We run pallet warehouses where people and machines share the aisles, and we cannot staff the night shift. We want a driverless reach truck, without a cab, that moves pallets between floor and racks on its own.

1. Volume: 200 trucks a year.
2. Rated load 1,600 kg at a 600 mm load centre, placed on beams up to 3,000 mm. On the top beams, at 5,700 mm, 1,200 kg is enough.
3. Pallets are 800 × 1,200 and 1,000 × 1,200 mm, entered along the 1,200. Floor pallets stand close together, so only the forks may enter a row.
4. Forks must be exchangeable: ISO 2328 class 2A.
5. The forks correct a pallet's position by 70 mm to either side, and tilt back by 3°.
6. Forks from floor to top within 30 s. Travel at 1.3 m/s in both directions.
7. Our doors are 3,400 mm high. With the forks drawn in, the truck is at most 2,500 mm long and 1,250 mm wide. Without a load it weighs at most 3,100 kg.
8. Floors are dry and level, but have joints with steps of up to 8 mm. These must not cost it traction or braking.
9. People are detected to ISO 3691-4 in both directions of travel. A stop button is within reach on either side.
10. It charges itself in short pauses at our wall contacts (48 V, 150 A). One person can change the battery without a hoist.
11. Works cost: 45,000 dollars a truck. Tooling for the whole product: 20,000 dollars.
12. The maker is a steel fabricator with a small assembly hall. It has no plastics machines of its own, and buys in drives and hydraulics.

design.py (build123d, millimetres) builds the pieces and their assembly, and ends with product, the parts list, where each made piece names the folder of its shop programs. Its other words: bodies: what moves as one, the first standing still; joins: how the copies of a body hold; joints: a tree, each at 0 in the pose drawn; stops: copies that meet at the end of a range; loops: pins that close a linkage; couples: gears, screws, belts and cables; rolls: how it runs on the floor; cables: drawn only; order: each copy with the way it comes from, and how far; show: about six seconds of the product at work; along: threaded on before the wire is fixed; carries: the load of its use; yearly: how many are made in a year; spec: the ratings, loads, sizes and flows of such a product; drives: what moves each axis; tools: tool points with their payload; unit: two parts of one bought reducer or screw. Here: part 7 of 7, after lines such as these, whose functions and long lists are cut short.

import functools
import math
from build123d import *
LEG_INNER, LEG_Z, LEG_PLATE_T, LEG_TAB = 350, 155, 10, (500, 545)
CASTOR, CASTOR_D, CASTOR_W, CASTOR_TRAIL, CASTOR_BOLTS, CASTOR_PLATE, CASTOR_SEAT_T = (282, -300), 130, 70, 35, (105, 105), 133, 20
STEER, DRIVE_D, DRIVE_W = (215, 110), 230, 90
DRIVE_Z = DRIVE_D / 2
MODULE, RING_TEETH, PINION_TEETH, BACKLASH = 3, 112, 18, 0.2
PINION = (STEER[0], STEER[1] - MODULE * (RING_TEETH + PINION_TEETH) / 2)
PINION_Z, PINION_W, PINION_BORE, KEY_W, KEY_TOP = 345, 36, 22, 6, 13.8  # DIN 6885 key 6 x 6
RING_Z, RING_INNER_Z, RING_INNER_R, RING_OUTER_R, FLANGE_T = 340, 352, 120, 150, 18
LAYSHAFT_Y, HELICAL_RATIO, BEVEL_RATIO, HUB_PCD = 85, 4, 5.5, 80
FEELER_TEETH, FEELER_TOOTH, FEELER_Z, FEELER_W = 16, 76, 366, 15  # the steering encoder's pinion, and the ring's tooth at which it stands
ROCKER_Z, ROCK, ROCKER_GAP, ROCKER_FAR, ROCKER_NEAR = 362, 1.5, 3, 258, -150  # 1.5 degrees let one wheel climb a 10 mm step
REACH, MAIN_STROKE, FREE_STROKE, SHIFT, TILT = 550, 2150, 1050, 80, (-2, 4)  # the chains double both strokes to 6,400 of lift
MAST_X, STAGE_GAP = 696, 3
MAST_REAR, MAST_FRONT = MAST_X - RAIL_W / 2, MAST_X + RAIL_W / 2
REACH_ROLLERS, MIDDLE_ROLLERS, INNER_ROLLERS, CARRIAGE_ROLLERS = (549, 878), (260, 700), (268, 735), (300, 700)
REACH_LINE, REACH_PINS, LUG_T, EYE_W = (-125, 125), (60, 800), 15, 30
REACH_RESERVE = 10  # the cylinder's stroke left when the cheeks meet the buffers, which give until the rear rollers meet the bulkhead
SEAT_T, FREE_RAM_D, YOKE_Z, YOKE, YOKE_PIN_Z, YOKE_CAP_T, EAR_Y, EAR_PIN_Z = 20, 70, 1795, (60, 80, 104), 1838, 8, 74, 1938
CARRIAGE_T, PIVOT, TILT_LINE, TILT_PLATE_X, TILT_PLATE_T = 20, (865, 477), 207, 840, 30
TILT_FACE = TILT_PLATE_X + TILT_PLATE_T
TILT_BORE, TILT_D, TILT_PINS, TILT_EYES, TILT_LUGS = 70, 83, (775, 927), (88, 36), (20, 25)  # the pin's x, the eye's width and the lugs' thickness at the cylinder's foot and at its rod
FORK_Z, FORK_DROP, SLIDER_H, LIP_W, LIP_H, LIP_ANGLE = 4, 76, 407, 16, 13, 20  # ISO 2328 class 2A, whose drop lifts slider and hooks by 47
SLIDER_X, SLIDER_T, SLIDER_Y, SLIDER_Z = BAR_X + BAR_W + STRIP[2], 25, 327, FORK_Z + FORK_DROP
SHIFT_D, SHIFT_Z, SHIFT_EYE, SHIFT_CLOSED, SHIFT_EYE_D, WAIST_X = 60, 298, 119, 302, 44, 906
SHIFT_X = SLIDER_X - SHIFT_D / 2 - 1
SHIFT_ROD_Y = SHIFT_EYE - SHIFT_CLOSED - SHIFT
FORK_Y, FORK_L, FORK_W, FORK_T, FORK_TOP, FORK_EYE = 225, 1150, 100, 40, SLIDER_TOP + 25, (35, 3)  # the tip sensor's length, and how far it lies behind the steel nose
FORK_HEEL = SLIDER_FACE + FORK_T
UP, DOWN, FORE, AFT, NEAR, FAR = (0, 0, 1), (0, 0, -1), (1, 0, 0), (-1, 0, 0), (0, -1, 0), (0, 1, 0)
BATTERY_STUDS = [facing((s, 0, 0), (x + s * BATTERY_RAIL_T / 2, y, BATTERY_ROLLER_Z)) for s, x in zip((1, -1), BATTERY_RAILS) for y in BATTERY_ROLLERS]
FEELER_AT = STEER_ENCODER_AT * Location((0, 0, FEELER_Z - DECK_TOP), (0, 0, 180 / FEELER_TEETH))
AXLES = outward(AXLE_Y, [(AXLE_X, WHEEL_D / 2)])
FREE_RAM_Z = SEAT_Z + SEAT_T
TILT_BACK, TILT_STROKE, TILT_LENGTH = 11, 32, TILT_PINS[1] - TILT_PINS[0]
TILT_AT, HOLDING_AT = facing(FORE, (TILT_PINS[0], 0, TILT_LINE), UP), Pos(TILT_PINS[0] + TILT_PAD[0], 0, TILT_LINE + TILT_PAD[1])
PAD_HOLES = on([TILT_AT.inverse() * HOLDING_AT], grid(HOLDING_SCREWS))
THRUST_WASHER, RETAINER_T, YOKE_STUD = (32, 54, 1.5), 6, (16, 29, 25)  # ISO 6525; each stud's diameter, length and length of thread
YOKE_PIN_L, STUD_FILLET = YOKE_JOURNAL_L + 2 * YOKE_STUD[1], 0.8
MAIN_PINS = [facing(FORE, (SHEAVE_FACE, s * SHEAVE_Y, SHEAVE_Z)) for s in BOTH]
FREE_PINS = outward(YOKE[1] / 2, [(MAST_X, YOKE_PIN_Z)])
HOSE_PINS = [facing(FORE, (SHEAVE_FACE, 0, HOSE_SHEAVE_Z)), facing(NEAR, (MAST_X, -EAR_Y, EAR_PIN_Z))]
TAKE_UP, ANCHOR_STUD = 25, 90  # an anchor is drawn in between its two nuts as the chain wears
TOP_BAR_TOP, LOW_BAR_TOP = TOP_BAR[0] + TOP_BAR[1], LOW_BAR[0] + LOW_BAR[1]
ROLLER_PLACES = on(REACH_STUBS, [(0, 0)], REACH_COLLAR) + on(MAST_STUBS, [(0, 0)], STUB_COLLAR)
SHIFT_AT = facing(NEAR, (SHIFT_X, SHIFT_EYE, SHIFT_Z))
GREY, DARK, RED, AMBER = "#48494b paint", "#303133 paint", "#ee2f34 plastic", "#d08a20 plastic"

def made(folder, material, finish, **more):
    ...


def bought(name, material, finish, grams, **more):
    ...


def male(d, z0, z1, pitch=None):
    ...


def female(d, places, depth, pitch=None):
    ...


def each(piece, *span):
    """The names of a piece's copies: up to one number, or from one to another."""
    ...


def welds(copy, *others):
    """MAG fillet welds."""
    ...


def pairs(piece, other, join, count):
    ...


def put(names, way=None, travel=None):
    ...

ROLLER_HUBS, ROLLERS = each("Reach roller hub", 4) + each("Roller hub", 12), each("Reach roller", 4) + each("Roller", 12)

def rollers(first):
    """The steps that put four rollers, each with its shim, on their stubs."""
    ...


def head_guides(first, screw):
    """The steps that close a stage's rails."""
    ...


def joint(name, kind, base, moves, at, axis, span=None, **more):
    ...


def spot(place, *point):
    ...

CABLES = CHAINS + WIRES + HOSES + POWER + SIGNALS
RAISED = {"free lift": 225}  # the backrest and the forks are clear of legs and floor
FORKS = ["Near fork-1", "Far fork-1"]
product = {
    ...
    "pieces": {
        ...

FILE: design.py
        # middle and inner stage
        "Middle rail": made("middle_rail", "structural steel S355", DARK),
        "Middle head": made("middle_head", "structural steel S355", DARK),
        "Sheave plate": made("sheave_plate", "structural steel S355", DARK),
        "Sheave cheek": made("sheave_cheek", "structural steel S355", DARK),
        "Foot tie": made("foot_tie", "structural steel S355", DARK),
        "Foot tie screw": {"bought": "ISO4762 M16x45"},
        "Ram screw": {"bought": "ISO4762 M12x70"},
        "Inner rail": made("inner_rail", "structural steel S355", DARK),
        "Inner tie": made("inner_tie", "structural steel S355", DARK),
        "Finger plate": made("finger_plate", "structural steel S355", DARK),
        "Line plate": made("line_plate", "structural steel S355", DARK),
        "Ram seat": made("ram_seat", "structural steel S355", DARK),
        "Seat gusset": made("seat_gusset", "structural steel S355", DARK),
        "Ram collar": made("ram_collar", "structural steel S355", DARK),
        "Mast stub": made("mast_stub", "structural steel S355", DARK),
        "Shim": bought("shim ring DIN 988, 60 x 75, chosen from 0.3 to 4 thick", "steel", "steel", 25),
        "Reach roller hub": bought("combined mast roller bearing 60 x 121.6 x 30.6, sealed, greased for life", "steel", "steel", 1000),
        "Reach roller": bought("combined mast roller bearing 60 x 121.6 x 30.6, sealed, greased for life", "steel", "steel", 1150),
        "Roller hub": bought("combined mast roller bearing 60 x 127.6 x 25.6, sealed, greased for life", "steel", "steel", 750),
        "Roller": bought("combined mast roller bearing 60 x 127.6 x 25.6, sealed, greased for life", "steel", "steel", 1150),
        "Free ram barrel": bought("hydraulic cylinder 60/50 x 1050, single-acting, 180 bar, hose-burst valve", "steel", "black paint", 11000, threads=[male(16, -15, -44)]),
        "Free ram rod": bought("hydraulic cylinder 60/50 x 1050, single-acting, 180 bar, hose-burst valve", "steel", "chrome", 17000, threads=female(12, [Pos(0, 0, YOKE_Z - FREE_RAM_Z)], 28)),
        "Yoke": made("yoke", "structural steel S355", DARK),
        "Yoke cap": made("yoke_cap", "structural steel S355", GREY),
        "Yoke ear": made("yoke_ear", "structural steel S355", DARK),
        "Yoke screw": {"bought": "ISO4762 M12x35"},
        "Sheave pin": made("sheave_pin", "alloy steel 42CrMo4", "blackened steel"),
        "Sheave pin screw": {"bought": "ISO4017 M8x50"},
        "Yoke pin": made("yoke_pin", "alloy steel 42CrMo4", "blackened steel", threads=[male(YOKE_STUD[0], z, z + YOKE_STUD[2]) for z in (0, YOKE_PIN_L - YOKE_STUD[2])]),
        "Yoke pin screw": {"bought": "ISO4017 M8x40"},
        "Thrust washer": bought("PTFE-lined thrust washer ISO 6525, 32 x 54 x 1.5", "steel", "bronze", 16),
        "Sheave retainer": made("sheave_retainer", "structural steel S355", "zinc steel"),
        "Yoke nut": {"bought": "ISO7040 M16"},
        "Grease nipple": bought("flush grease nipple M6, DIN 3405", "steel", "zinc steel", 2, threads=[male(6, 0, -6)]),
        "Hose pin": made("hose_pin", "alloy steel 42CrMo4", "blackened steel"),
        "Chain sheave": made("chain_sheave", "steel C45", "blackened steel"),
        "Needle bearing": bought("drawn cup needle bearing HK 3026, 30 x 37 x 26", "steel", "steel", 60),
        "Hose sheave": made("hose_sheave", "acetal (POM)", "black plastic"),
        "Free hose sheave": made("free_hose_sheave", "acetal (POM)", "black plastic"),
        "Hose guard screw": bought("shoulder screw 10 x 50, M8, ISO 7379, 12.9", "steel", "blackened steel", 45, threads=[male(8, 0, -13)]),
        "Chain anchor": bought("leaf chain anchor M16 for BL544, with its pin", "steel", "blackened steel", 380, threads=[male(16, TAKE_UP - 2, TAKE_UP - ANCHOR_STUD)]),
        "Setting nut": {"bought": "ISO4035 M16"},
        "Anchor nut": {"bought": "ISO7040 M16"},
        "Ram nut": {"bought": "ISO7040 M16"},
        # fork carriage, slider and forks
        "Carriage plate": made("carriage_plate", "structural steel S355", DARK),
        "Hitch plate": made("hitch_plate", "structural steel S355", DARK),
        "Tilt plate": made("tilt_plate", "structural steel S355", DARK),
        "Barrel lug": made("barrel_lug", "structural steel S355", DARK),
        "Carriage tie": made("carriage_tie", "structural steel S355", DARK),
        "Carriage module": bought("CAN input and output module 24 V 4 A, M12 sockets", "PA6", "black plastic", 260),
        "Module screw": {"bought": "ISO4762 M5x12"},
        "Selector valve": bought("6/2 hydraulic selector valve, 24 V 20 W coil", "steel", "blackened steel", 1500),
        "Selector screw": {"bought": "ISO4762 M6x22", "finish": "blackened steel"},
        "Tilt barrel": bought("hydraulic cylinder 70/32 x 32, double-acting, 210 bar, eye ends with PTFE-lined bushes for 30 mm pins, valve pad, position sensor", "steel", "black paint", 3400, threads=female(6, PAD_HOLES, 12)),
        "Tilt rod": bought("hydraulic cylinder 70/32 x 32, double-acting, 210 bar, eye ends with PTFE-lined bushes for 30 mm pins, valve pad, position sensor", "steel", "chrome", 1400),
        "Holding valve": bought("double counterbalance load-holding valve, flange-mounted, 210 bar, pilot ratio 4:1", "steel", "zinc steel", 850),
        "Holding valve screw": {"bought": "ISO4762 M6x50"},
        "Upright": made("upright", "structural steel S355", DARK),
        "Top bar": made("top_bar", "structural steel S355", DARK),
        "Lower bar": made("lower_bar", "structural steel S355", DARK),
        "Tilt lug": made("tilt_lug", "structural steel S355", DARK),
        "Shift hanger": made("shift_hanger", "structural steel S355", DARK),
        "Pivot bush": bought("flanged PTFE-lined wrapped bush ISO 3547, 30 x 34 x 26", "steel", "bronze", 45),
        "Outer pivot bush": bought("flanged PTFE-lined wrapped bush ISO 3547, 30 x 34 x 16", "steel", "bronze", 31),
        "Pivot shaft": made("pivot_shaft", "alloy steel 42CrMo4", "blackened steel"),
        "Pivot washer": made("pivot_washer", "mild steel S235", "zinc steel"),
        "Pivot screw": {"bought": "ISO4762 M8x16"},
        "Barrel pin": made("barrel_pin", "alloy steel 42CrMo4", "blackened steel"),
        "Tilt pin": made("tilt_pin", "alloy steel 42CrMo4", "blackened steel"),
        "Tilt circlip": bought("shaft circlip DIN 471 30 x 1.5, groove 28.6 x 1.6", "spring steel", "blackened steel", 3),
        "Wear strip": made("wear_strip", "acetal (POM)", "black plastic"),
        "Strip screw": {"bought": "ISO10642 M5x16"},
        "Slider": made("slider", "structural steel S355", "black paint"),
        "Hook bar": made("hook_bar", "structural steel S355", "black paint"),
        "Hook lip": made("hook_lip", "structural steel S355", "black paint"),
        "Shift lug": made("shift_lug", "structural steel S355", "black paint"),
        "Keeper": made("keeper", "steel C45", "blackened steel"),
        "Keeper screw": {"bought": "ISO10642 M10x45"},
        "Shift barrel": bought("side-shift hydraulic cylinder 50/25 x 160, eye ends for 25 mm pins, 180 bar, position sensor", "steel", "black paint", 2900),
        "Shift rod": bought("side-shift hydraulic cylinder 50/25 x 160, eye ends for 25 mm pins, 180 bar, position sensor", "steel", "chrome", 1500),
        "Shift pin": made("reach_pin", "alloy steel 42CrMo4", "blackened steel"),
        "Shift circlip": bought("shaft circlip DIN 471 25 x 1.2, groove 23.9 x 1.3", "spring steel", "blackened steel", 2),
        "Pallet camera": bought("pallet detection camera 24 V 5 W, fed over its Ethernet cable, with tilt sensor", "aluminium", "black paint", 240),
        "Pallet camera screw": {"bought": "ISO4762 M5x12"},
        "Near fork": bought("forged fork 1150 x 100 x 40, ISO 2328 class 2A, 1,000 kg at 600 mm, right, grooved for a tip sensor", "steel", GREY, 46000),
        "Far fork": bought("forged fork 1150 x 100 x 40, ISO 2328 class 2A, 1,000 kg at 600 mm, left, grooved for a tip sensor", "steel", GREY, 46000),
        "Fork eye": bought("photoelectric sensor 24 V, 12 mm steel barrel", "stainless steel", "steel", 20),
        "Lock pin": bought("fork lock pin, ISO 2328 class 2", "steel", "blackened steel", 70),
        "Backrest post": made("backrest_post", "mild steel S235", GREY),
        "Backrest top": made("backrest_top", "mild steel S235", GREY),
        "Backrest rail": made("backrest_rail", "mild steel S235", GREY),
        "Backrest bar": made("backrest_bar", "mild steel S235", GREY),
        "Backrest screw": {"bought": "ISO7380 M10x25", "finish": "blackened steel"},
        # in the chassis, over the reach lugs
        "Deck rib": made("deck_rib", "structural steel S355", GREY),
    },
    "bodies": {
        "chassis": ["Deck-1"],
        "near wheel": ["Hub-1", "Load tyre-1", *each("Wheel bearing outer ring", 2), "Hub circlip-1", "Wheel cap-1", *each("Wheel cap screw", 6)],
        "far wheel": ["Hub-2", "Load tyre-2", *each("Wheel bearing outer ring", 3, 4), "Hub circlip-2", "Wheel cap-2", *each("Wheel cap screw", 7, 12)],
        "rocker": ["Rocker plate-1", "Rocker arm-1", "Castor seat-1", *each("Rocker ear", 2), *each("Trunnion", 2), "Castor plate-1", *each("Castor bolt", 4), "Slewing inner ring-1", *each("Ring bolt", 8),
            "Steering motor-1", *each("Steering motor bolt", 4), "Steering zero switch-1", "Steering encoder-1", *each("Steering encoder screw", 2)],
        "castor": ["Castor fork-1"],
        "castor wheel": ["Castor wheel-1"],
        **{f"battery roller {k}": [name] for k, name in enumerate(each("Track roller", 8), 1)},
        "drive unit": ["Slewing gear ring-1", "Gearbox housing-1", *each("Layshaft bearing", 2), "Outer taper bearing-1", "Inner taper bearing-1", "Hub seal-1", *each("Gearbox bolt", 4),
            "Stop dog-1", *each("Dog bolt", 2), "Lead plate-1", *each("Lead grommet", 3),
            "Traction motor housing-1", "Traction stator-1", *each("Rotor bearing", 2), *each("Tie rod", 4), "Brake body-1", *each("Brake screw", 3), "Traction encoder-1",
            *each("Traction encoder screw", 2)],
        "traction rotor": ["Input pinion-1", "Traction rotor-1", "Input pinion screw-1", "Brake disc-1"],
        "layshaft": ["Layshaft-1"],
        "drive wheel": ["Output shaft-1", "Drive rim-1", "Drive tyre-1", *each("Wheel bolt", 5)],
        "steering pinion": ["Steering shaft-1", "Steering pinion-1", "Pinion washer-1", "Pinion screw-1"],
        "encoder pinion": ["Encoder shaft-1", "Encoder pinion-1", "Encoder pinion washer-1", "Encoder pinion screw-1"],
        "reach barrel": ["Reach barrel-1"],
        "reach rod": ["Reach rod-1"],
        "reach carriage": ["Reach pin-2", "Reach circlip-2", "Wire encoder-2", *each("Encoder screw", 3, 4), "Mast floor-1", *each("Outer rail", 2), "Rear tie-1", *each("Cheek", 2), *each("Rod lug", 2),
            *each("Reach stub", 4), *each("Brace arm", 2), "Brace-1", *each("Ram lug", 2), "Anchor tie-1", *each("Hose plate", 2), *each("Loop bracket", 2), "Comb plate-1", *each("Head plate", 2), "Top tie-1",
            *each("Guide shim", 2), *each("Head guide", 2), *each("Head washer", 2), *each("Head stop", 2), "Mast switch-1", *each("Switch screw", 2), *each("Cable clip", 2), *each("Clip screw", 2), *each("Side arm", 2),
            *each("Side arm screw", 4), *each("Photo eye", 2), *each("Hose clamp", 2), "Pipe clamp-1", "Mast clamp-1", "Hose tee-1", *each("Clamp screw", 8), *each("Clamp screw", 11, 12), "Junction box-1",
            *each("Junction box screw", 2), *each("Side ram barrel", 2), *each("Shim", 4), *each("Reach roller hub", 4), *each("Chain anchor", 2), *each("Setting nut", 2), *each("Anchor nut", 2), *each("Ram nut", 2)],
        "fork carriage": ["Wire encoder-3", *each("Encoder screw", 5, 6), *each("Mast stub", 9, 12), *each("Shim", 13, 16), *each("Roller hub", 9, 12), *each("Chain anchor", 7, 8), *each("Setting nut", 7, 8),
            *each("Anchor nut", 7, 8), *each("Carriage plate", 2), "Hitch plate-1", "Tilt plate-1", "Carriage tie-1", "Line clamp-3", *each("Clamp screw", 17, 18), "Carriage module-1", *each("Module screw", 2),
            "Selector valve-1", *each("Selector screw", 2), *each("Barrel lug", 2), "Barrel pin-1", "Tilt circlip-1", "Pivot shaft-1", *each("Pivot washer", 2), *each("Pivot screw", 2)],
        "middle stage": [*each("Side ram rod", 2), *each("Middle rail", 2), "Middle head-1", "Sheave plate-1", *each("Sheave cheek", 2), "Foot tie-1", *each("Foot tie screw", 4), *each("Ram screw", 2),
            *each("Mast stub", 4), *each("Shim", 5, 8), *each("Roller hub", 4), *each("Guide shim", 3, 4), *each("Head guide", 3, 4), *each("Guide screw", 4), "Mast magnet-1", *each("Sheave pin", 2), *each("Sheave pin screw", 2),
            *each("Grease nipple", 2), "Hose pin-1"],
        "inner stage": [*each("Inner rail", 2), *each("Inner tie", 5), "Finger plate-1", *each("Line plate", 2), *each("Line clamp", 2), *each("Clamp screw", 13, 16), "Ram seat-1", *each("Seat gusset", 2),
            "Ram collar-1", *each("Mast stub", 5, 8), *each("Shim", 9, 12), *each("Roller hub", 5, 8), *each("Guide shim", 5, 6), *each("Head guide", 5, 6), *each("Guide screw", 5, 8), "Free ram barrel-1", *each("Chain anchor", 3, 6),
            *each("Setting nut", 3, 6), *each("Anchor nut", 3, 6), "Ram nut-3"],
        "ram head": ["Free ram rod-1", "Yoke-1", "Yoke cap-1", "Yoke ear-1", "Yoke screw-1", "Yoke pin-1", "Yoke pin screw-1", *each("Thrust washer", 2), *each("Sheave retainer", 2), *each("Yoke nut", 2),
            *each("Grease nipple", 3, 4), "Hose pin-2", "Hose guard screw-1"],
        **{f"roller {k}": [name] for k, name in enumerate(ROLLERS, 1)},
        "near main sheave": ["Chain sheave-1", "Needle bearing-1"],
        "far main sheave": ["Chain sheave-2", "Needle bearing-2"],
        "near free sheave": ["Chain sheave-3", "Needle bearing-3"],
        "far free sheave": ["Chain sheave-4", "Needle bearing-4"],
        "main hose sheave": ["Hose sheave-1"],
        "free hose sheave": ["Free hose sheave-1"],
        "tilt barrel": ["Tilt barrel-1", "Holding valve-1", *each("Holding valve screw", 4)],
        "tilt rod": ["Tilt rod-1"],
        "tilt frame": [*each("Upright", 2), "Top bar-1", "Lower bar-1", *each("Tilt lug", 2), *each("Shift hanger", 2), *each("Pivot bush", 2), *each("Wear strip", 3), *each("Strip screw", 9), "Shift pin-1",
            "Shift circlip-1", *each("Outer pivot bush", 2), "Tilt pin-1", "Tilt circlip-2"],
        "shift barrel": ["Shift barrel-1"],
        "shift rod": ["Shift rod-1"],
        "slider": ["Slider-1", "Hook bar-1", "Hook lip-1", *each("Keeper", 2), *each("Keeper screw", 4), *each("Shift lug", 2), "Shift pin-2", "Shift circlip-2", *each("Grease nipple", 5, 10), "Pallet camera-1", *each("Pallet camera screw", 2),
            "Near fork-1", "Far fork-1", *each("Fork eye", 2), *each("Lock pin", 2), *each("Backrest post", 2), "Backrest top-1", "Backrest rail-1", *each("Backrest bar", 5),
            *each("Backrest screw", 4)],
    },
    "joins": [
        *welds("Deck-1", "Bulkhead-1", "Near side plate-1", "Far side plate-1", "Skirt-1", "Partition-1", "Rear wall-1", *each("Battery rail", 2), *each("Reach lug", 2)),
        *welds("Bulkhead-1", "Near side plate-1", "Far side plate-1", *each("Leg rail", 2), *each("Leg top", 2), *each("Leg floor", 2), "Cross ballast-1"),
        *welds("Rocker plate-1", "Rocker arm-1", *each("Rocker ear", 2)), *welds("Rocker arm-1", "Castor seat-1"), *pairs("Rocker ear", "Trunnion", "weld", 2),
        *welds("Near side plate-1", "Skirt-1", "Partition-1", "Roof-1", "Rear wall-1", *each("Door ledge", 2), *each("Hood tab", 4), "Leg top-1", "Leg floor-1", "Mudguard-1", "Foot-1", "Button plate-1"),
        *welds("Far side plate-1", "Skirt-1", "Partition-1", "Roof-1", "Rear wall-1", *each("Door ledge", 3, 4), *each("Hood tab", 5, 8), "Leg top-2", "Leg floor-2", "Mudguard-2", "Foot-2", "Button plate-2"),
        *welds("Skirt-1", *each("Reach lug", 2)), *welds("Deck rib-1", "Deck-1", "Partition-1"), *welds("Partition-1", "Roof-1", "Strap lug-1"), *welds("Roof-1", "Rear wall-1", "Hose bridge-1", "Battery bracket-1"),
        *welds("Wall ballast-1", "Rear wall-1", "Near side plate-1"), *welds("Wall ballast-2", "Rear wall-1", "Far side plate-1"),
        *welds("Rear wall-1", *each("Guard loop", 2)), *welds("Leg rail-1", "Leg top-1", "Leg floor-1", "Wheel carrier-1"),
        *welds("Leg rail-2", "Leg top-2", "Leg floor-2", "Wheel carrier-2"), *welds("Leg top-1", "Wheel carrier-1"), *welds("Leg top-2", "Wheel carrier-2"),
        *welds("Leg floor-1", "Wheel carrier-1"), *welds("Leg floor-2", "Wheel carrier-2"), *welds("Wheel carrier-1", "Axle-1", "Mudguard-1"),
        *welds("Wheel carrier-2", "Axle-2", "Mudguard-2"), *welds("Bumper-1", "Bumper rib-1"), *welds("Post foot-1", "Lower post-1"), *welds("Lower post-1", "Post crank-1"),
        *welds("Post crank-1", "Upper post-1"), *welds("Upper post-1", "Post cap-1"), *welds("Post cap-1", "Lidar bridge-1"),
        *welds("Mast floor-1", *each("Outer rail", 2), "Rear tie-1", *each("Cheek", 2), *each("Rod lug", 2)), *welds("Outer rail-1", "Cheek-1", "Brace arm-1", "Ram lug-1", "Head plate-1"),
        *welds("Outer rail-2", "Cheek-2", "Brace arm-2", "Ram lug-2", "Head plate-2", *each("Loop bracket", 2)), *welds("Rear tie-1", *each("Cheek", 2)), *welds("Cheek-1", *each("Reach stub", 2)),
        *welds("Cheek-2", *each("Reach stub", 3, 4)), *welds("Brace arm-1", "Brace-1"), *welds("Brace arm-2", "Brace-1"),
        *welds("Anchor tie-1", *each("Hose plate", 2), "Comb plate-1", *each("Head plate", 2)), *welds("Head plate-1", "Top tie-1"), *welds("Head plate-2", "Top tie-1"),
        *welds("Middle rail-1", "Middle head-1", *each("Mast stub", 2)), *welds("Middle rail-2", "Middle head-1", *each("Mast stub", 3, 4)), *welds("Middle head-1", "Sheave plate-1", *each("Sheave cheek", 2)),
        *welds("Inner rail-1", *each("Inner tie", 5), "Finger plate-1", "Ram seat-1", "Ram collar-1", *each("Mast stub", 5, 6)),
        *welds("Inner rail-2", *each("Inner tie", 5), "Finger plate-1", "Ram seat-1", "Ram collar-1", *each("Mast stub", 7, 8)),
        *welds("Inner tie-1", "Finger plate-1", *each("Seat gusset", 2)), *welds("Inner tie-2", "Ram seat-1", *each("Seat gusset", 2), "Line plate-2"), *welds("Inner tie-3", "Ram collar-1"),
        *welds("Finger plate-1", *each("Seat gusset", 2), "Line plate-1"), *welds("Ram seat-1", *each("Seat gusset", 2)), *welds("Mast stub-9", "Carriage plate-1"),
        *welds("Mast stub-10", "Carriage plate-1"), *welds("Mast stub-11", "Carriage plate-2"), *welds("Mast stub-12", "Carriage plate-2"), *welds("Yoke-1", "Yoke cap-1"),
        *welds("Yoke cap-1", "Yoke ear-1"), *welds("Carriage plate-1", "Hitch plate-1", "Tilt plate-1", "Carriage tie-1"),
        *welds("Carriage plate-2", "Hitch plate-1", "Tilt plate-1", "Carriage tie-1"), *welds("Tilt plate-1", "Hitch plate-1", *each("Barrel lug", 2)), *welds("Upright-1", "Top bar-1", "Lower bar-1"),
        *welds("Upright-2", "Top bar-1", "Lower bar-1", *each("Shift hanger", 2)), *welds("Lower bar-1", *each("Tilt lug", 2)),
        *welds("Slider-1", "Hook bar-1", *each("Shift lug", 2)), *welds("Hook bar-1", "Hook lip-1"), *welds("Backrest post-1", "Backrest top-1", "Backrest rail-1"),
        *welds("Backrest post-2", "Backrest top-1", "Backrest rail-1"), *welds("Backrest top-1", *each("Backrest bar", 5)), *welds("Backrest rail-1", *each("Backrest bar", 5)),
        *pairs("Load tyre", "Hub", "press", 2),
        *[[f"Wheel bearing outer ring-{k + 1}", f"Hub-{k // 2 + 1}", "press"] for k in range(4)],
        *[[hub, stub, "press"] for hub, stub in zip(ROLLER_HUBS, each("Reach stub", 4) + each("Mast stub", 12))],
        *pairs("Rocker bush", "Rocker block", "press", 2), ["Mast magnet-1", "Middle rail-1", "glue"], *[[plug, "Battery-1", "press"] for plug in each("Battery plug", 3)], ["Hood plug-1", "Hood socket-1", "press"],
        ["Hose pin-1", "Sheave plate-1", "press"], ["Hose pin-2", "Yoke ear-1", "press"],
        *pairs("Needle bearing", "Chain sheave", "press", 4), *pairs("Pivot bush", "Upright", "press", 2), *pairs("Outer pivot bush", "Upright", "press", 2),
        ["Barrel pin-1", "Barrel lug-1", "press"], ["Tilt pin-1", "Tilt lug-1", "press"],
        *[[f"{piece}-{k + 1}", name, join] for k, name in enumerate(FORKS) for piece, join in (("Fork eye", "press"), ("Lock pin", "rests"))],  # the eye is potted in its tip and the pin sprung into its notch
        ["Brake disc-1", "Traction rotor-1", "press"],  # it floats on a splined hub
        *[[bush, other, "press"] for bush, fitting in zip((*each("Tank grommet", 2), "Suction grommet-1", "Filter grommet-1"), ("Breather cap-1", "Oil sensor-1", "Tank elbow-1", "Return filter-1")) for other in ("Oil tank-1", fitting)],
        *[[sleeve, "Lead plate-1", "press"] for sleeve in each("Lead grommet", 3)],
        *[[sleeve, "Deck-1", "press"] for sleeve in (*each("Corner grommet", 2), "Charge grommet-1", "Hose grommet-1")], ["Post grommet-1", "Upper post-1", "press"], ["Bracket grommet-1", "Scanner bracket-1", "press"],
        *[[sleeve, plate, "press"] for sleeve, plate in zip(each("Flank grommet", 4), ("Leg top-1", "Leg top-2", "Rear wall-1", "Rear wall-1"))],
        ["Partition grommet-1", "Partition-1", "press"], ["Wall grommet-1", "Rear wall-1", "press"], ["Post sleeve-1", "Lower post-1", "press"], ["Post sleeve-2", "Post cap-1", "press"],
        ["Reach pin-1", "Reach lug-2", "press"], ["Reach pin-2", "Rod lug-1", "press"], ["Shift pin-1", "Shift hanger-1", "press"], ["Shift pin-2", "Shift lug-1", "press"],
        *pairs("Shift circlip", "Shift pin", "snap", 2),
        *pairs("Reach circlip", "Reach pin", "snap", 2), ["Tilt circlip-1", "Barrel pin-1", "snap"], ["Tilt circlip-2", "Tilt pin-1", "snap"], *pairs("Hub circlip", "Hub", "snap", 2),
        ["Safety edge-1", "Bumper-1", "glue"], ["Drive tyre-1", "Drive rim-1", "glue"],  # the tyre is cast on its rim
    ],
    "joints": [
        joint("rocker", "hinge", "chassis", "rocker", (STEER[0], 0, ROCKER_Z), FORE, (-ROCK, ROCK), holds_by="load"),  # an uneven floor moves it
        joint("steering", "hinge", "rocker", "drive unit", (*STEER, RING_Z), UP, (-90, 90)),
        joint("steering pinion", "hinge", "rocker", "steering pinion", (*PINION, PINION_Z), UP),
        joint("encoder pinion", "hinge", "rocker", "encoder pinion", FEELER_AT.position, UP),
        joint("traction", "hinge", "drive unit", "drive wheel", (*STEER, DRIVE_Z), FAR),
        joint("layshaft", "hinge", "drive unit", "layshaft", (STEER[0], STEER[1] + LAYSHAFT_Y, 280), UP),
        joint("traction rotor", "hinge", "drive unit", "traction rotor", (*STEER, 480), UP),
        *[joint(f"{name} wheel", "hinge", "chassis", f"{name} wheel", axle.position, FAR) for name, axle in zip(("near", "far"), AXLES)],
        joint("castor", "hinge", "rocker", "castor", (*CASTOR, 160), UP),
        joint("castor wheel", "hinge", "castor", "castor wheel", (CASTOR[0] + CASTOR_TRAIL, CASTOR[1], CASTOR_D / 2), FAR),

        *[joint(f"battery roller {k}", "hinge", "chassis", f"battery roller {k}", spot(place, 0, 0, 7), FORE) for k, place in enumerate(BATTERY_STUDS, 1)],
        joint("reach", "slide", "chassis", "reach carriage", (MAST_X, 0, LEG_Z), FORE, (0, REACH)),
        joint("reach barrel", "hinge", "chassis", "reach barrel", (REACH_PINS[0], *REACH_LINE), FAR),
        joint("reach rod", "slide", "reach barrel", "reach rod", (MAST_REAR, *REACH_LINE), FORE, (-REACH_RESERVE, REACH)),
        joint("main lift", "slide", "reach carriage", "middle stage", (MAST_X, 0, MIDDLE_ROLLERS[0]), UP, (0, MAIN_STROKE)),
        joint("inner lift", "slide", "middle stage", "inner stage", (MAST_X, 0, INNER_ROLLERS[0]), UP, (0, MAIN_STROKE)),
        joint("free lift", "slide", "inner stage", "ram head", (MAST_X, 0, YOKE_Z), UP, (0, FREE_STROKE)),
        joint("fork lift", "slide", "inner stage", "fork carriage", (MAST_X, 0, CARRIAGE_ROLLERS[0]), UP, (0, 2 * FREE_STROKE)),
        *[joint(f"roller {k + 1}", "hinge", ("reach carriage", "middle stage", "inner stage", "fork carriage")[k // 4], f"roller {k + 1}", spot(place, 0, 0, 12), FAR) for k, place in enumerate(ROLLER_PLACES)],
        *[joint(f"{name} main sheave", "hinge", "middle stage", f"{name} main sheave", pin.position, FORE) for name, pin in zip(("near", "far"), MAIN_PINS)],
        *[joint(f"{name} free sheave", "hinge", "ram head", f"{name} free sheave", pin.position, FAR) for name, pin in zip(("near", "far"), FREE_PINS)],
        joint("main hose sheave", "hinge", "middle stage", "main hose sheave", HOSE_PINS[0].position, FORE),
        joint("free hose sheave", "hinge", "ram head", "free hose sheave", HOSE_PINS[1].position, FAR),
        joint("tilt", "hinge", "fork carriage", "tilt frame", (PIVOT[0], 0, PIVOT[1]), NEAR, TILT, after=RAISED),
        joint("tilt barrel", "hinge", "fork carriage", "tilt barrel", TILT_AT.position, FAR),
        joint("tilt rod", "slide", "tilt barrel", "tilt rod", (TILT_FACE, 0, TILT_LINE), FORE, (-TILT_BACK, TILT_STROKE - TILT_BACK)),
        # Below 300 of lift the controller keeps the side shift centred, unless the mast is fully reached out and the forks are level or tilted up.
        joint("side shift", "slide", "tilt frame", "slider", (SLIDER_X, 0, TOP_BAR_TOP), FAR, (-SHIFT, SHIFT), after={"reach": REACH}),
        joint("shift barrel", "hinge", "tilt frame", "shift barrel", SHIFT_AT.position, UP),
        joint("shift rod", "slide", "shift barrel", "shift rod", (SHIFT_X, 0, SHIFT_Z), FAR, (-SHIFT, SHIFT)),
    ],
    "stops": [
        {"joint": "rocker", "at": -ROCK, "between": ["Rocker arm-1", "Deck-1"]}, {"joint": "rocker", "at": ROCK, "between": ["Rocker plate-1", "Partition-1"]},
        {"joint": "reach", "at": 0, "between": ["Cheek-1", "Buffer-1"]}, {"joint": "reach", "at": REACH, "between": ["Reach roller-2", "Reach stop-1"]},
        *[{"joint": "main lift", "at": at, "between": ["Side ram rod-1", "Side ram barrel-1"]} for at in (0, MAIN_STROKE)],
        *[{"joint": "free lift", "at": at, "between": ["Free ram rod-1", "Free ram barrel-1"]} for at in (0, FREE_STROKE)],
        *[{"joint": "side shift", "at": at, "between": ["Shift rod-1", "Shift barrel-1"]} for at in (-SHIFT, SHIFT)],
    ],
    "loops": [{"between": ["tilt rod", "tilt frame"], "at": [TILT_PINS[1], 0, TILT_LINE], "axis": FAR},
              {"between": ["reach rod", "reach carriage"], "at": [REACH_PINS[1], *REACH_LINE], "axis": FAR},
              {"between": ["shift rod", "slider"], "at": [SHIFT_X, SHIFT_ROD_Y, SHIFT_Z], "axis": UP}],
    "couples": [
        {"follows": "steering pinion", "drive": "steering", "ratio": -RING_TEETH / PINION_TEETH, "between": ["Steering pinion-1", "Slewing gear ring-1"]},
        {"follows": "encoder pinion", "drive": "steering", "ratio": -RING_TEETH / FEELER_TEETH, "between": ["Encoder pinion-1", "Slewing gear ring-1"]},
        {"follows": "layshaft", "drive": "traction", "ratio": BEVEL_RATIO, "between": ["Layshaft-1", "Output shaft-1"], "unit": True},
        {"follows": "traction rotor", "drive": "layshaft", "ratio": -HELICAL_RATIO, "between": ["Input pinion-1", "Layshaft-1"], "unit": True},
        # the leaf chains stand under "cables", and the sheaves idle under them
        {"follows": "inner lift", "drive": "main lift", "ratio": 1, "cable": True},
        {"follows": "fork lift", "drive": "free lift", "ratio": 2, "cable": True},
    ],
    "drives": [
        # 3 kW at 2,750 rpm through 22:1; 1.5 m/s on the 230 wheel
        {"joint": "traction", "by": ["Traction stator-1", "Traction rotor-1"], "rated": 215, "peak": 750, "speed": 750, "brake": True},
        # 1.27 N m through 40:1 and 112:18
        {"joint": "steering", "by": ["Steering motor-1", "Steering shaft-1"], "rated": 270, "peak": 600, "speed": 60},
        # the cylinders at 160 bar, and at the relief valve's 180; load-holding valves are their brakes
        {"joint": "reach", "by": ["Reach barrel-1", "Reach rod-1"], "rated": 20000, "peak": 22600, "speed": 120, "brake": True},
        {"joint": "main lift", "by": ["Side ram barrel-1", "Side ram rod-1"], "rated": 50800, "peak": 57200, "speed": 130, "brake": True},
        {"joint": "free lift", "by": ["Free ram barrel-1", "Free ram rod-1"], "rated": 45200, "peak": 50800, "speed": 147, "brake": True},
        {"joint": "tilt", "by": ["Tilt barrel-1", "Tilt rod-1"], "rated": 16600, "peak": 18700, "speed": 2, "brake": True},
        {"joint": "side shift", "by": ["Shift barrel-1", "Shift rod-1"], "rated": 23500, "peak": 26500, "speed": 50, "brake": True},
    ],
    # Reached out, and with the mast bent forward by 70 mm at the top, it keeps ISO 22915-3's 4% against tipping with 1,600 kg up to 3,300 of lift and with 1,350 kg at 6,400; the controller keeps to this chart.
    # The drive wheel then still carries 3 kN at least, and 14.6 kN when the truck is empty. Sideways it stands 24% with the forks down and 6.8% at full height; toward the skirt 16%.
    "tools": [{"on": FORKS[0], "at": [FORK_HEEL + 600, 0, FORK_Z + FORK_T], "payload_kg": 1600}],
    "carries": [{"on": FORKS, "newtons": 15700}],
    "rolls": {"along": FORE, "wheels": [["traction", "Drive tyre-1"], ["near wheel", "Load tyre-1"], ["far wheel", "Load tyre-2"], ["castor wheel", "Castor wheel-1"]], "driven_by": "traction"},
    "cables": CABLES,
    "order": [
        # the welded chassis
        put(["Deck-1"]), put(["Bulkhead-1"], DOWN, 350), put(["Cross ballast-1"], DOWN, 320), put([*each("Reach lug", 2)], DOWN, 320), put([*each("Leg rail", 2)], FORE, 60), put(["Wheel carrier-1"], NEAR, 60),
        put(["Wheel carrier-2"], FAR, 60), put([*each("Leg top", 2)], UP, 60), put([*each("Leg floor", 2)], DOWN, 40), put(["Axle-1"], NEAR, 60), put(["Axle-2"], FAR, 60),
        put(["Partition-1"], UP, 60), put(["Deck rib-1"], UP, 60), put(["Strap lug-1"], AFT, 20), put([*each("Battery rail", 2)], UP, 80), put(["Roof-1"], UP, 60),
        put(["Hose bridge-1"], UP, 20), put(["Battery bracket-1"], DOWN, 70),
        put(["Near side plate-1"], NEAR, 60), put(["Far side plate-1"], FAR, 60), put(["Button plate-1"], NEAR, 10), put(["Button plate-2"], FAR, 10),
        put(["Skirt-1"], AFT, 150), put(["Rear wall-1"], FORE, 60), put([*each("Wall ballast", 2)], FORE, 40), put(["Mudguard-1"], NEAR, 130),
        put(["Mudguard-2"], FAR, 130), put([*each("Foot", 2)], DOWN, 20), put([*each("Door ledge", 2)], NEAR, 30), put([*each("Door ledge", 3, 4)], FAR, 30),
        put([*each("Hood tab", 2)], (-0.052, -0.999, 0.003), 20), put([*each("Hood tab", 3, 4)], (-0.014, -0.999, 0.05), 20), put([*each("Hood tab", 5, 6)], (-0.052, 0.999, 0.003), 20),
        put([*each("Hood tab", 7, 8)], (-0.014, 0.999, 0.05), 20), put([*each("Guard loop", 2)], FORE, 20), put([*each("Wheel housing screw", 2)], UP, 17),
        put([*each("Corner grommet", 2), "Charge grommet-1", "Hose grommet-1"], UP, 30), put(["Partition grommet-1"], AFT, 30), put(["Wall grommet-1"], FORE, 30),
        put([*each("Flank grommet", 2)], UP, 30), put([*each("Flank grommet", 3, 4)], FORE, 30),
        # ballast, rocker, wheels and the reach cylinder
        {"put": ["Near ballast-1"], "path": [(0, 0, -10), (0, 20, 0), (0, 0, -400)]}, {"put": ["Far ballast-1"], "path": [(0, 0, -10), (0, -20, 0), (0, 0, -400)]},
        put([*each("Ballast bolt", 6)], UP, 140),
        {"put": ["Heel ballast-1"], "path": [(0, 0, -3), (0, -20, 0), (0, 0, -200)]}, put([*each("Heel bolt", 2)], DOWN, 135),
        {"group": "aft rocker bearing", "steps": [put(["Rocker block-1"]), put(["Rocker bush-1"], FORE, 30)]},
        {"group": "fore rocker bearing", "steps": [put(["Rocker block-2"]), put(["Rocker bush-2"], AFT, 30)]},
        {"group": "rocker", "steps": [
            put(["Rocker plate-1"]), put(["Rocker arm-1", *each("Rocker ear", 2)], DOWN, 20), put(["Castor seat-1"], DOWN, 20), put(["Trunnion-1"], AFT, 30), put(["Trunnion-2"], FORE, 30),
            put(["@aft rocker bearing"], AFT, 30), put(["@fore rocker bearing"], FORE, 30)]},
        put(["@rocker"], DOWN, 400), put([*each("Rocker bolt", 4)], UP, 130), put([*each("Buffer", 2)], FORE, 30), put(["Wire encoder-1"], AFT, 30), put([*each("Encoder screw", 2)], AFT, 21),
        {"group": "near load wheel", "steps": [
            put(["Hub-1"]), put(["Load tyre-1"], NEAR, 110), put(["Wheel bearing inner ring-1", "Wheel bearing outer ring-1"], NEAR, 110), put(["Hub circlip-1"], NEAR, 90),
            put(["Bearing spacer-1"], NEAR, 90), put(["Wheel bearing inner ring-2", "Wheel bearing outer ring-2"], NEAR, 40)]},
        put(["@near load wheel"], NEAR, 120),
        {"group": "far load wheel", "steps": [
            put(["Hub-2"]), put(["Load tyre-2"], FAR, 110), put(["Wheel bearing inner ring-3", "Wheel bearing outer ring-3"], FAR, 110), put(["Hub circlip-2"], FAR, 90),
            put(["Bearing spacer-2"], FAR, 90), put(["Wheel bearing inner ring-4", "Wheel bearing outer ring-4"], FAR, 40)]},
        put(["@far load wheel"], FAR, 120), put(["Axle washer-1"], NEAR, 20), put(["Axle washer-2"], FAR, 20), put(["Axle screw-1"], NEAR, 40), put(["Axle screw-2"], FAR, 40),
        put(["Wheel cap-1"], NEAR, 20), put(["Wheel cap-2"], FAR, 20), put([*each("Wheel cap screw", 6)], NEAR, 21), put([*each("Wheel cap screw", 7, 12)], FAR, 21),
        put(["Reach track-1"], FAR, 40), put(["Reach track-2"], NEAR, 40), put([*each("Track screw", 4)], DOWN, 27),
        put(["Reach barrel-1", "Reach rod-1"], DOWN, 170), put(["Reach pin-1"], FAR, 80), put(["Reach circlip-1"], NEAR, 10),
        # the drive unit
        put(["Slewing inner ring-1", "Slewing gear ring-1"], DOWN, 100), put([*each("Ring bolt", 8)], DOWN, 70),
        put(["Steering encoder-1", "Encoder shaft-1"], UP, 60), put([*each("Steering encoder screw", 2)], UP, 17),
        {"put": ["Encoder pinion-1"], "path": [(0, 0, -100), (0, 40, 0), (0, 0, -320)]}, put(["Encoder pinion washer-1"], DOWN, 10), put(["Encoder pinion screw-1"], DOWN, 15),
        {"group": "wheel drive", "steps": [
            put(["Gearbox housing-1", "Layshaft-1", *each("Layshaft bearing", 2), "Output shaft-1", "Outer taper bearing-1", "Inner taper bearing-1", "Hub seal-1"]),
            put(["Drive rim-1", "Drive tyre-1"], NEAR, 60), put([*each("Wheel bolt", 5)], NEAR, 30)]},
        put(["@wheel drive"], DOWN, 350), put([*each("Gearbox bolt", 4)], DOWN, 45), put(["Stop dog-1"], DOWN, 20), put([*each("Dog bolt", 2)], DOWN, 55),
        {"group": "traction motor", "steps": [
            put(["Traction motor housing-1", "Traction stator-1", "Traction rotor-1", *each("Rotor bearing", 2)]), put(["Input pinion-1"], DOWN, 50), put(["Input pinion screw-1"], DOWN, 25)]},
        put(["@traction motor"], UP, 180), put(["Lead plate-1"], UP, 80), put([*each("Lead grommet", 3)], UP, 10),
        put([*each("Tie rod", 4)], UP, 320), put(["Brake body-1", "Brake disc-1"], UP, 80), put([*each("Brake screw", 3)], UP, 65),
        put(["Traction encoder-1"], UP, 30), put([*each("Traction encoder screw", 2)], UP, 17),
        {"group": "steering gear motor", "steps": [
            put(["Steering motor-1", "Steering shaft-1"]), put(["Steering pinion-1"], DOWN, 50), put(["Pinion washer-1"], DOWN, 10), put(["Pinion screw-1"], DOWN, 25)]},
        put(["@steering gear motor"], UP, 100), put([*each("Steering motor bolt", 4)], UP, 35), put(["Steering zero switch-1"], UP, 40),
        put(["Castor plate-1", "Castor fork-1", "Castor wheel-1"], DOWN, 200), put([*each("Castor bolt", 4)], DOWN, 30),
        # scanners and bumper
        {"group": "near scanner", "steps": [
            put(["Corner guard-1"]), *[put([name], (-0.707, -0.707, 0), 30) for name in ("Scanner block-1", "Safety scanner-1")], put([*each("Scanner screw", 2)], (0.707, 0.707, 0), 60)]},
        put(["@near scanner"], DOWN, 120),
        {"group": "far scanner", "steps": [
            put(["Corner guard-2"]), *[put([name], (-0.707, 0.707, 0), 30) for name in ("Scanner block-2", "Safety scanner-2")], put([*each("Scanner screw", 3, 4)], (0.707, -0.707, 0), 60)]},
        put(["@far scanner"], DOWN, 120), put([*each("Guard hanger screw", 4)], DOWN, 25),
        {"group": "fork-side scanner", "steps": [
            put(["Scanner bracket-1"]), put(["Bracket grommet-1"], UP, 10), put(["Safety scanner-3"], FORE, 110), put([*each("Bracket screw, thread lock", 2)], AFT, 21)]},
        put(["@fork-side scanner"], FORE, 130), put([*each("Bracket bolt, thread lock", 2)], FORE, 25),
        {"group": "near flank scanner", "steps": [
            put(["Flank bracket-1"]), put(["Safety scanner-4"], NEAR, 60), put([*each("Flank scanner screw", 2)], FAR, 17)]},
        put(["@near flank scanner"], NEAR, 80), put([*each("Flank bracket screw", 4)], NEAR, 15),
        {"group": "far flank scanner", "steps": [
            put(["Flank bracket-2"]), put(["Safety scanner-5"], FAR, 60), put([*each("Flank scanner screw", 3, 4)], NEAR, 17)]},
        put(["@far flank scanner"], FAR, 80), put([*each("Flank bracket screw", 5, 8)], FAR, 15),
        {"group": "bumper", "steps": [
            put(["Bumper-1"]), put(["Bumper rib-1"], UP, 30), put(["Safety edge-1"], AFT, 330), put([*each("Guard wing", 2)], UP, 20), put([*each("Wing screw", 2)], UP, 15)]},
        put([*each("Bumper stay", 4)], DOWN, 120), put(["@bumper"], DOWN, 130), put([*each("Bumper screw", 4)], DOWN, 135),
        # hydraulics and controls
        put(["Sounder-1"], FAR, 20), put([*each("Sounder screw", 4)], FAR, 45), put(["Pump motor-1"], UP, 40), put([*each("Pump motor bolt", 4)], UP, 40), put(["Gear pump-1"], UP, 30),
        put([*each("Pump screw", 4)], UP, 35), {"group": "valves", "steps": [put(["Valve bank-1"]), put([*each("Pressure sensor", 2)], DOWN, 15)]}, put(["@valves"], AFT, 10),
        put([*each("Valve bank screw", 4)], AFT, 35), {"put": ["Oil tank-1"], "path": [(0, 0, 18), (-330, 0, 0)]}, put(["Tank chock-1"], UP, 20), put([*each("Chock screw", 2)], UP, 55),
        put(["Tank strap-1"], UP, 390), put([*each("Strap screw", 2)], UP, 21),
        {"group": "control panel", "steps": [
            put(["Control plate-1"]),
            put(["Pump inverter-1", "Traction inverter-1", "Steering drive-1", "Converter-1", "Fan-1", "Fuse-1", "Contactor-1", "Precharge unit-1", "Computer-1", "Safety controller-1", "Network switch-1", "Inertial unit-1"], AFT, 20),
            put([*each("Control screw", 34)], AFT, 17), put([*each("Standoff", 4)], AFT, 15), put(["Valve board-1"], AFT, 15), put([*each("Board screw", 4)], AFT, 11)]},
        put(["@control panel"], AFT, 330), put([*each("Control plate screw", 4)], AFT, 25), put([*each("Tank grommet", 2), "Suction grommet-1", "Filter grommet-1"], UP, 15), put(["Breather cap-1", "Oil sensor-1"], UP, 160),
        put(["Tank elbow-1", "Return filter-1"], UP, 365), put(["Stop button-1"], NEAR, 30), put(["Stop button-2"], FAR, 30),
        put(["Contact block-1"], FAR, 20), put(["Contact block-2"], NEAR, 20), put(["Charging socket-1", "Socket cap-1"], NEAR, 50), put([*each("Socket screw", 4)], NEAR, 17),
        put(["Charging contacts-1"], NEAR, 20), put([*each("Contact screw", 2)], NEAR, 27), put(["Service cover-1"], NEAR, 20), put([*each("Service cover screw", 3)], NEAR, 15),
        # the mast
        {"group": "tilt cylinder", "steps": [put(["Tilt barrel-1", "Tilt rod-1"]), put(["Holding valve-1"], UP, 20), put([*each("Holding valve screw", 4)], UP, 55)]},
        {"group": "fork carriage", "steps": [
            put(["Hitch plate-1"]), put(["Carriage plate-1"], NEAR, 30), put(["Carriage plate-2"], FAR, 30), put(["Tilt plate-1"], DOWN, 140), put([*each("Barrel lug", 2)], AFT, 20), put(["Carriage tie-1"], UP, 200),
            put([*each("Mast stub", 9, 10)], NEAR, 30), put([*each("Mast stub", 11, 12)], FAR, 30), *rollers(13), put(["Selector valve-1"], UP, 20), put([*each("Selector screw", 2)], UP, 45),
            put(["Line clamp-3"], AFT, 20), put([*each("Clamp screw", 17, 18)], AFT, 35),
            put([*each("Setting nut", 7, 8)], UP, 10), put([*each("Chain anchor", 7, 8)], UP, 75), put([*each("Anchor nut", 7, 8)], DOWN, 50), put(["Carriage module-1"], FORE, 20),
            put([*each("Module screw", 2)], FORE, 17), put(["Wire encoder-3"], UP, 20),
            put([*each("Encoder screw", 5, 6)], UP, 21), put(["@tilt cylinder"], AFT, 220), put(["Barrel pin-1"], NEAR, 140), put(["Tilt circlip-1"], FAR, 10)]},
        {"group": "near free sheave", "steps": [put(["Chain sheave-3"]), put(["Needle bearing-3"], NEAR, 35)]},
        {"group": "far free sheave", "steps": [put(["Chain sheave-4"]), put(["Needle bearing-4"], FAR, 35)]},
        {"group": "free hose sheave", "steps": [put(["Free hose sheave-1"]), put(["Hose pin-2"], NEAR, 80)]},
        {"group": "yoke", "steps": [put(["Yoke-1"]), put(["Yoke cap-1"], UP, 20), put(["Yoke ear-1"], UP, 20)]},
        {"group": "free ram", "steps": [
            put(["Free ram barrel-1", "Free ram rod-1"]), put(["@yoke"], UP, 30), put(["Yoke screw-1"], UP, 140), put(["Yoke pin-1"], FAR, 150), put(["Yoke pin screw-1"], FORE, 45),
            put(["@near free sheave"], NEAR, 70), put(["@far free sheave"], FAR, 70),
            *[put([f"{piece}-{k}"], way, 35) for k, way in enumerate((NEAR, FAR), 1) for piece in ("Thrust washer", "Sheave retainer", "Yoke nut")], put(["Grease nipple-3"], NEAR, 10), put(["Grease nipple-4"], FAR, 10),
            put(["@free hose sheave"], NEAR, 30), put(["Hose guard screw-1"], NEAR, 70)]},
        {"group": "inner stage", "steps": [
            put([*each("Inner rail", 2)]), put([*each("Inner tie", 5)], AFT, 30), put(["Finger plate-1"], AFT, 30), put(["Line plate-1"], AFT, 70), put(["Line plate-2"], FORE, 30), put(["Ram seat-1"], UP, 30),
            put([*each("Seat gusset", 2)], FORE, 130), put(["Ram collar-1"], UP, 30), put([*each("Mast stub", 5, 6)], NEAR, 30), put([*each("Mast stub", 7, 8)], FAR, 30), *rollers(9), *head_guides(5, 5),
            put(["Line clamp-1"], NEAR, 20), put([*each("Clamp screw", 13, 14)], NEAR, 35), put(["Line clamp-2"], FORE, 20), put([*each("Clamp screw", 15, 16)], FORE, 35),
            put([*each("Setting nut", 3, 6)], UP, 10), put([*each("Chain anchor", 3, 6)], UP, 75), put([*each("Anchor nut", 3, 4)], DOWN, 50), put([*each("Anchor nut", 5, 6)], DOWN, 70), put(["@fork carriage"], DOWN, 600),
            put(["@free ram"], UP, 980), put(["Ram nut-3"], DOWN, 35)]},
        {"group": "near main sheave", "steps": [put(["Chain sheave-1"]), put(["Needle bearing-1"], FORE, 35)]},
        {"group": "far main sheave", "steps": [put(["Chain sheave-2"]), put(["Needle bearing-2"], FORE, 35)]},
        {"group": "main hose sheave", "steps": [put(["Hose sheave-1"]), put(["Hose pin-1"], FORE, 80)]},
        {"group": "middle stage", "steps": [
            put([*each("Middle rail", 2)]), put(["Middle head-1"], AFT, 30), put(["Sheave plate-1", *each("Sheave cheek", 2)], DOWN, 30), put([*each("Mast stub", 2)], NEAR, 30),
            put([*each("Mast stub", 3, 4)], FAR, 30), *rollers(5), *head_guides(3, 1), put(["Mast magnet-1"], AFT, 10), put(["@near main sheave"], DOWN, 130), put(["@far main sheave"], DOWN, 130),
            put([*each("Sheave pin", 2)], AFT, 80), put([*each("Sheave pin screw", 2)], DOWN, 55), put([*each("Grease nipple", 2)], FORE, 10), put(["@main hose sheave"], FORE, 30),
            put(["@inner stage"], DOWN, 2900), put(["Foot tie-1"], DOWN, 140), put([*each("Foot tie screw", 2)], NEAR, 50), put([*each("Foot tie screw", 3, 4)], FAR, 50)]},
        {"group": "mast", "steps": [
            put(["Mast floor-1"]), put([*each("Outer rail", 2)], UP, 30), put(["Rear tie-1"], AFT, 30), put([*each("Rod lug", 2)], UP, 30), put(["Cheek-1"], NEAR, 30),
            put(["Cheek-2"], FAR, 30), put([*each("Reach stub", 2)], NEAR, 30), put([*each("Reach stub", 3, 4)], FAR, 30), put([*each("Ram lug", 2)], AFT, 30), put(["Anchor tie-1"], AFT, 30),
            put([*each("Hose plate", 2), "Comb plate-1"], DOWN, 30), put([*each("Loop bracket", 2)], FAR, 30), put(["Head plate-1"], NEAR, 30), put(["Head plate-2"], FAR, 30), put(["Top tie-1"], AFT, 30),
            put(["Brace arm-1"], NEAR, 30), put(["Brace arm-2"], FAR, 30), put(["Brace-1"], AFT, 30), *rollers(1), put([*each("Setting nut", 2)], UP, 10), put([*each("Chain anchor", 2)], UP, 75),
            put([*each("Anchor nut", 2)], DOWN, 50), put(["Mast clamp-1"], FAR, 20), put([*each("Clamp screw", 11, 12)], FAR, 35), put(["Wire encoder-2"], DOWN, 20), put([*each("Encoder screw", 3, 4)], DOWN, 21),
            put(["Junction box-1"], DOWN, 20), put([*each("Junction box screw", 2)], DOWN, 21), put([*each("Hose clamp", 2), "Pipe clamp-1", "Hose tee-1", "Mast switch-1"], AFT, 20),
            put([*each("Clamp screw", 8), *each("Switch screw", 2)], AFT, 35), put([*each("Cable clip", 2)], DOWN, 20), put([*each("Clip screw", 2)], DOWN, 30), put(["Side ram barrel-1", "Side ram rod-1"], UP, 2950),
            put(["Side ram barrel-2", "Side ram rod-2"], UP, 2950), put([*each("Ram nut", 2)], DOWN, 35), put(["@middle stage"], UP, 2950), put([*each("Ram screw", 2)], UP, 75),
            put([*each("Guide shim", 2)], UP, 60), put([*each("Head guide", 2)], UP, 60), put(["Head washer-1"], NEAR, 10), put(["Head washer-2"], FAR, 10), put(["Head stop-1"], NEAR, 60), put(["Head stop-2"], FAR, 60),
            put(["Side arm-1"], NEAR, 20), put(["Side arm-2"], FAR, 20), put([*each("Side arm screw", 2)], NEAR, 21), put([*each("Side arm screw", 3, 4)], FAR, 21), put([*each("Photo eye", 2)], AFT, 20)]},
        put(["@mast"], FORE, 1100), put(["Reach pin-2"], NEAR, 75), put(["Reach circlip-2"], FAR, 10), put(["Reach stop-1"], FAR, 40), put(["Reach stop-2"], NEAR, 40),
        put([*each("Reach stop screw", 2)], FAR, 40), put([*each("Reach stop screw", 3, 4)], NEAR, 40),
        # tilt frame, slider and forks
        {"group": "slider", "steps": [
            put(["Slider-1"]), put(["Hook bar-1", *each("Shift lug", 2)], AFT, 30), put(["Hook lip-1"], DOWN, 30), put([*each("Grease nipple", 5, 6)], UP, 10), put([*each("Grease nipple", 7, 8)], AFT, 10),
            put([*each("Grease nipple", 9, 10)], FORE, 10)]},
        {"group": "tilt frame", "steps": [
            put(["Top bar-1"]), put([*each("Upright", 2)], AFT, 30), put(["Lower bar-1"], FORE, 50), put([*each("Tilt lug", 2)], UP, 30), put([*each("Shift hanger", 2)], FORE, 90),
            put(["Pivot bush-1"], FAR, 50), put(["Pivot bush-2"], NEAR, 50), put(["Outer pivot bush-1"], NEAR, 20), put(["Outer pivot bush-2"], FAR, 20),
            put(["Wear strip-1"], UP, 15), put(["Wear strip-2"], AFT, 15), put(["Wear strip-3"], FORE, 15),
            put([*each("Strip screw", 3)], UP, 21), put([*each("Strip screw", 4, 6)], AFT, 21), put([*each("Strip screw", 7, 9)], FORE, 21), put(["Shift barrel-1", "Shift rod-1"], FORE, 80),
            put(["@slider"], NEAR, 700), put([*each("Shift pin", 2)], DOWN, 70), put([*each("Shift circlip", 2)], UP, 10), put([*each("Keeper", 2)], DOWN, 50), put([*each("Keeper screw", 4)], FORE, 50),
            put(["Near fork-1"], NEAR, 170), put(["Far fork-1"], FAR, 170), put([*each("Fork eye", 2)], FORE, 45), put([*each("Lock pin", 2)], UP, 60)]},
        put(["@tilt frame"], FORE, 200), put(["Pivot shaft-1"], NEAR, 380), put(["Pivot washer-1"], NEAR, 10), put(["Pivot washer-2"], FAR, 10), put(["Pivot screw-1"], NEAR, 21),
        put(["Pivot screw-2"], FAR, 21), {"put": ["Tilt pin-1"], "path": [(0, -93, 0), (0, 0, 10), (130, 0, 0)]}, put(["Tilt circlip-2"], FAR, 10),
        put(["Pallet camera-1"], FORE, 30), put([*each("Pallet camera screw", 2)], UP, 17),
        {"group": "backrest", "steps": [
            put(["Backrest rail-1"]), put(["Backrest post-1"], NEAR, 20), put(["Backrest post-2"], FAR, 20), put([*each("Backrest bar", 5)], UP, 20), put(["Backrest top-1"], UP, 20)]},
        put(["@backrest"], UP, 260), put([*each("Backrest screw", 2)], NEAR, 30), put([*each("Backrest screw", 3, 4)], FAR, 30),
        # post, battery and covers
        {"group": "camera visor", "steps": [
            put(["Visor-1"]), put(["Depth camera-1"], (0.602, 0, -0.799), 20), put([*each("Camera screw", 4)], (-0.602, 0, 0.799), 15)]},
        {"group": "post", "steps": [
            put(["Post foot-1"]), put(["Lower post-1"], UP, 20), put(["Post crank-1"], UP, 60), put(["Upper post-1"], UP, 60), put(["Post cap-1"], UP, 20), put(["Lidar bridge-1"], UP, 20),
            put(["Post sleeve-1"], AFT, 10), put(["Post sleeve-2"], UP, 10), put(["@camera visor"], UP, 30), put(["Lidar-1"], UP, 20), put([*each("Lidar screw", 4)], UP, 17),
            put(["Warning lamp-1"], AFT, 20), put(["Warning lamp-2"], NEAR, 20), put(["Warning lamp-3"], FAR, 20), put(["Post grommet-1"], NEAR, 10),
            put(["Light bar-1", "Aerial-1"], NEAR, 20), put([*each("Post screw", 2)], AFT, 13),
            put(["Post screw-3", "Post screw-4", "Post screw-7", "Post screw-8", "Post screw-9", "Post screw-10"], NEAR, 13), put([*each("Post screw", 5, 6)], FAR, 13)]},
        {"put": ["@post"], "path": [(0, 0, 20), (-500, 0, 0)]}, put([*each("Post bolt", 4)], UP, 140), put(["Hose clamp-3"], UP, 20), put([*each("Clamp screw", 9, 10)], UP, 35),
        *[{"put": names, "path": [(out * s, 0, 0), (0, 0, 80)]} for k, s in enumerate([1] * 4 + [-1] * 4, 1)
          for names, out in (([f"Track roller stud-{k}", f"Track roller-{k}"], 30), ([f"Track roller nut-{k}"], -11.5))],
        put(["Battery-1"], FAR, 1000), put([*each("Battery screw", 2)], FAR, 25), put([*each("Battery plug", 3)], NEAR, 25), put(["Door-1"], NEAR, 20), put(["Door-2"], FAR, 20), put([*each("Door screw", 4)], NEAR, 15),
        put([*each("Door screw", 5, 8)], FAR, 15), put(["Hood socket-1"], AFT, 20), put([*each("Hood socket screw", 2)], AFT, 17), put(["Hood plug-1"], AFT, 20),
        {"group": "screen", "steps": [
            put(["Screen panel-1"]), put(["Touch screen-1"], (0.999, 0, -0.049), 20), put([*each("Screen screw", 4)], (0.999, 0, -0.049), 13),
            put(["Panel box-1"], (0.999, 0, -0.049), 20), put([*each("Panel box screw", 4)], (0.999, 0, -0.049), 15),
            put(["Mode selector-1", "Status lamp-1", "Reset button-1", "Key switch-1", "Stop button-3"], (-0.999, 0, 0.049), 30), put([*each("Contact block", 3, 7)], (0.999, 0, -0.049), 25)]},
        {"group": "hood", "steps": [
            put(["Hood-1"]), put(["@screen"], FORE, 60), put([*each("Panel screw", 4)], (-0.999, 0, 0.049), 15)]},
        put(["@hood"], AFT, 600), put([*each("Hood washer", 2)], (-0.052, -0.999, 0.003), 10), put([*each("Hood washer", 3, 4)], (-0.014, -0.999, 0.05), 10),
        put([*each("Hood washer", 5, 6)], (-0.052, 0.999, 0.003), 10), put([*each("Hood washer", 7, 8)], (-0.014, 0.999, 0.05), 10),
        put([*each("Hood screw", 2)], (-0.052, -0.999, 0.003), 17), put([*each("Hood screw", 3, 4)], (-0.014, -0.999, 0.05), 17), put([*each("Hood screw", 5, 6)], (-0.052, 0.999, 0.003), 17),
        put([*each("Hood screw", 7, 8)], (-0.014, 0.999, 0.05), 17),
    ],
    "show": [
        {"move": {"steering": 45}, "seconds": 0.6},
        {"move": {"steering": 0}, "seconds": 0.5},
        {"move": {"traction": 300, "free lift": FREE_STROKE}, "seconds": 1.6},
        {"move": {"main lift": 700, "side shift": SHIFT}, "seconds": 1.2},
        {"move": {"reach": REACH}, "seconds": 1},
        {"move": {"main lift": 750, "tilt": TILT[1]}, "seconds": 0.6},
        {"move": {"reach": 0, "side shift": 0}, "seconds": 1},
        {"move": {"main lift": 0, "free lift": 225, "traction": 0}, "seconds": 1.6},
    ],
    "spec": {"grams": 2650000, "volts": 48, "watts": 11400},
}
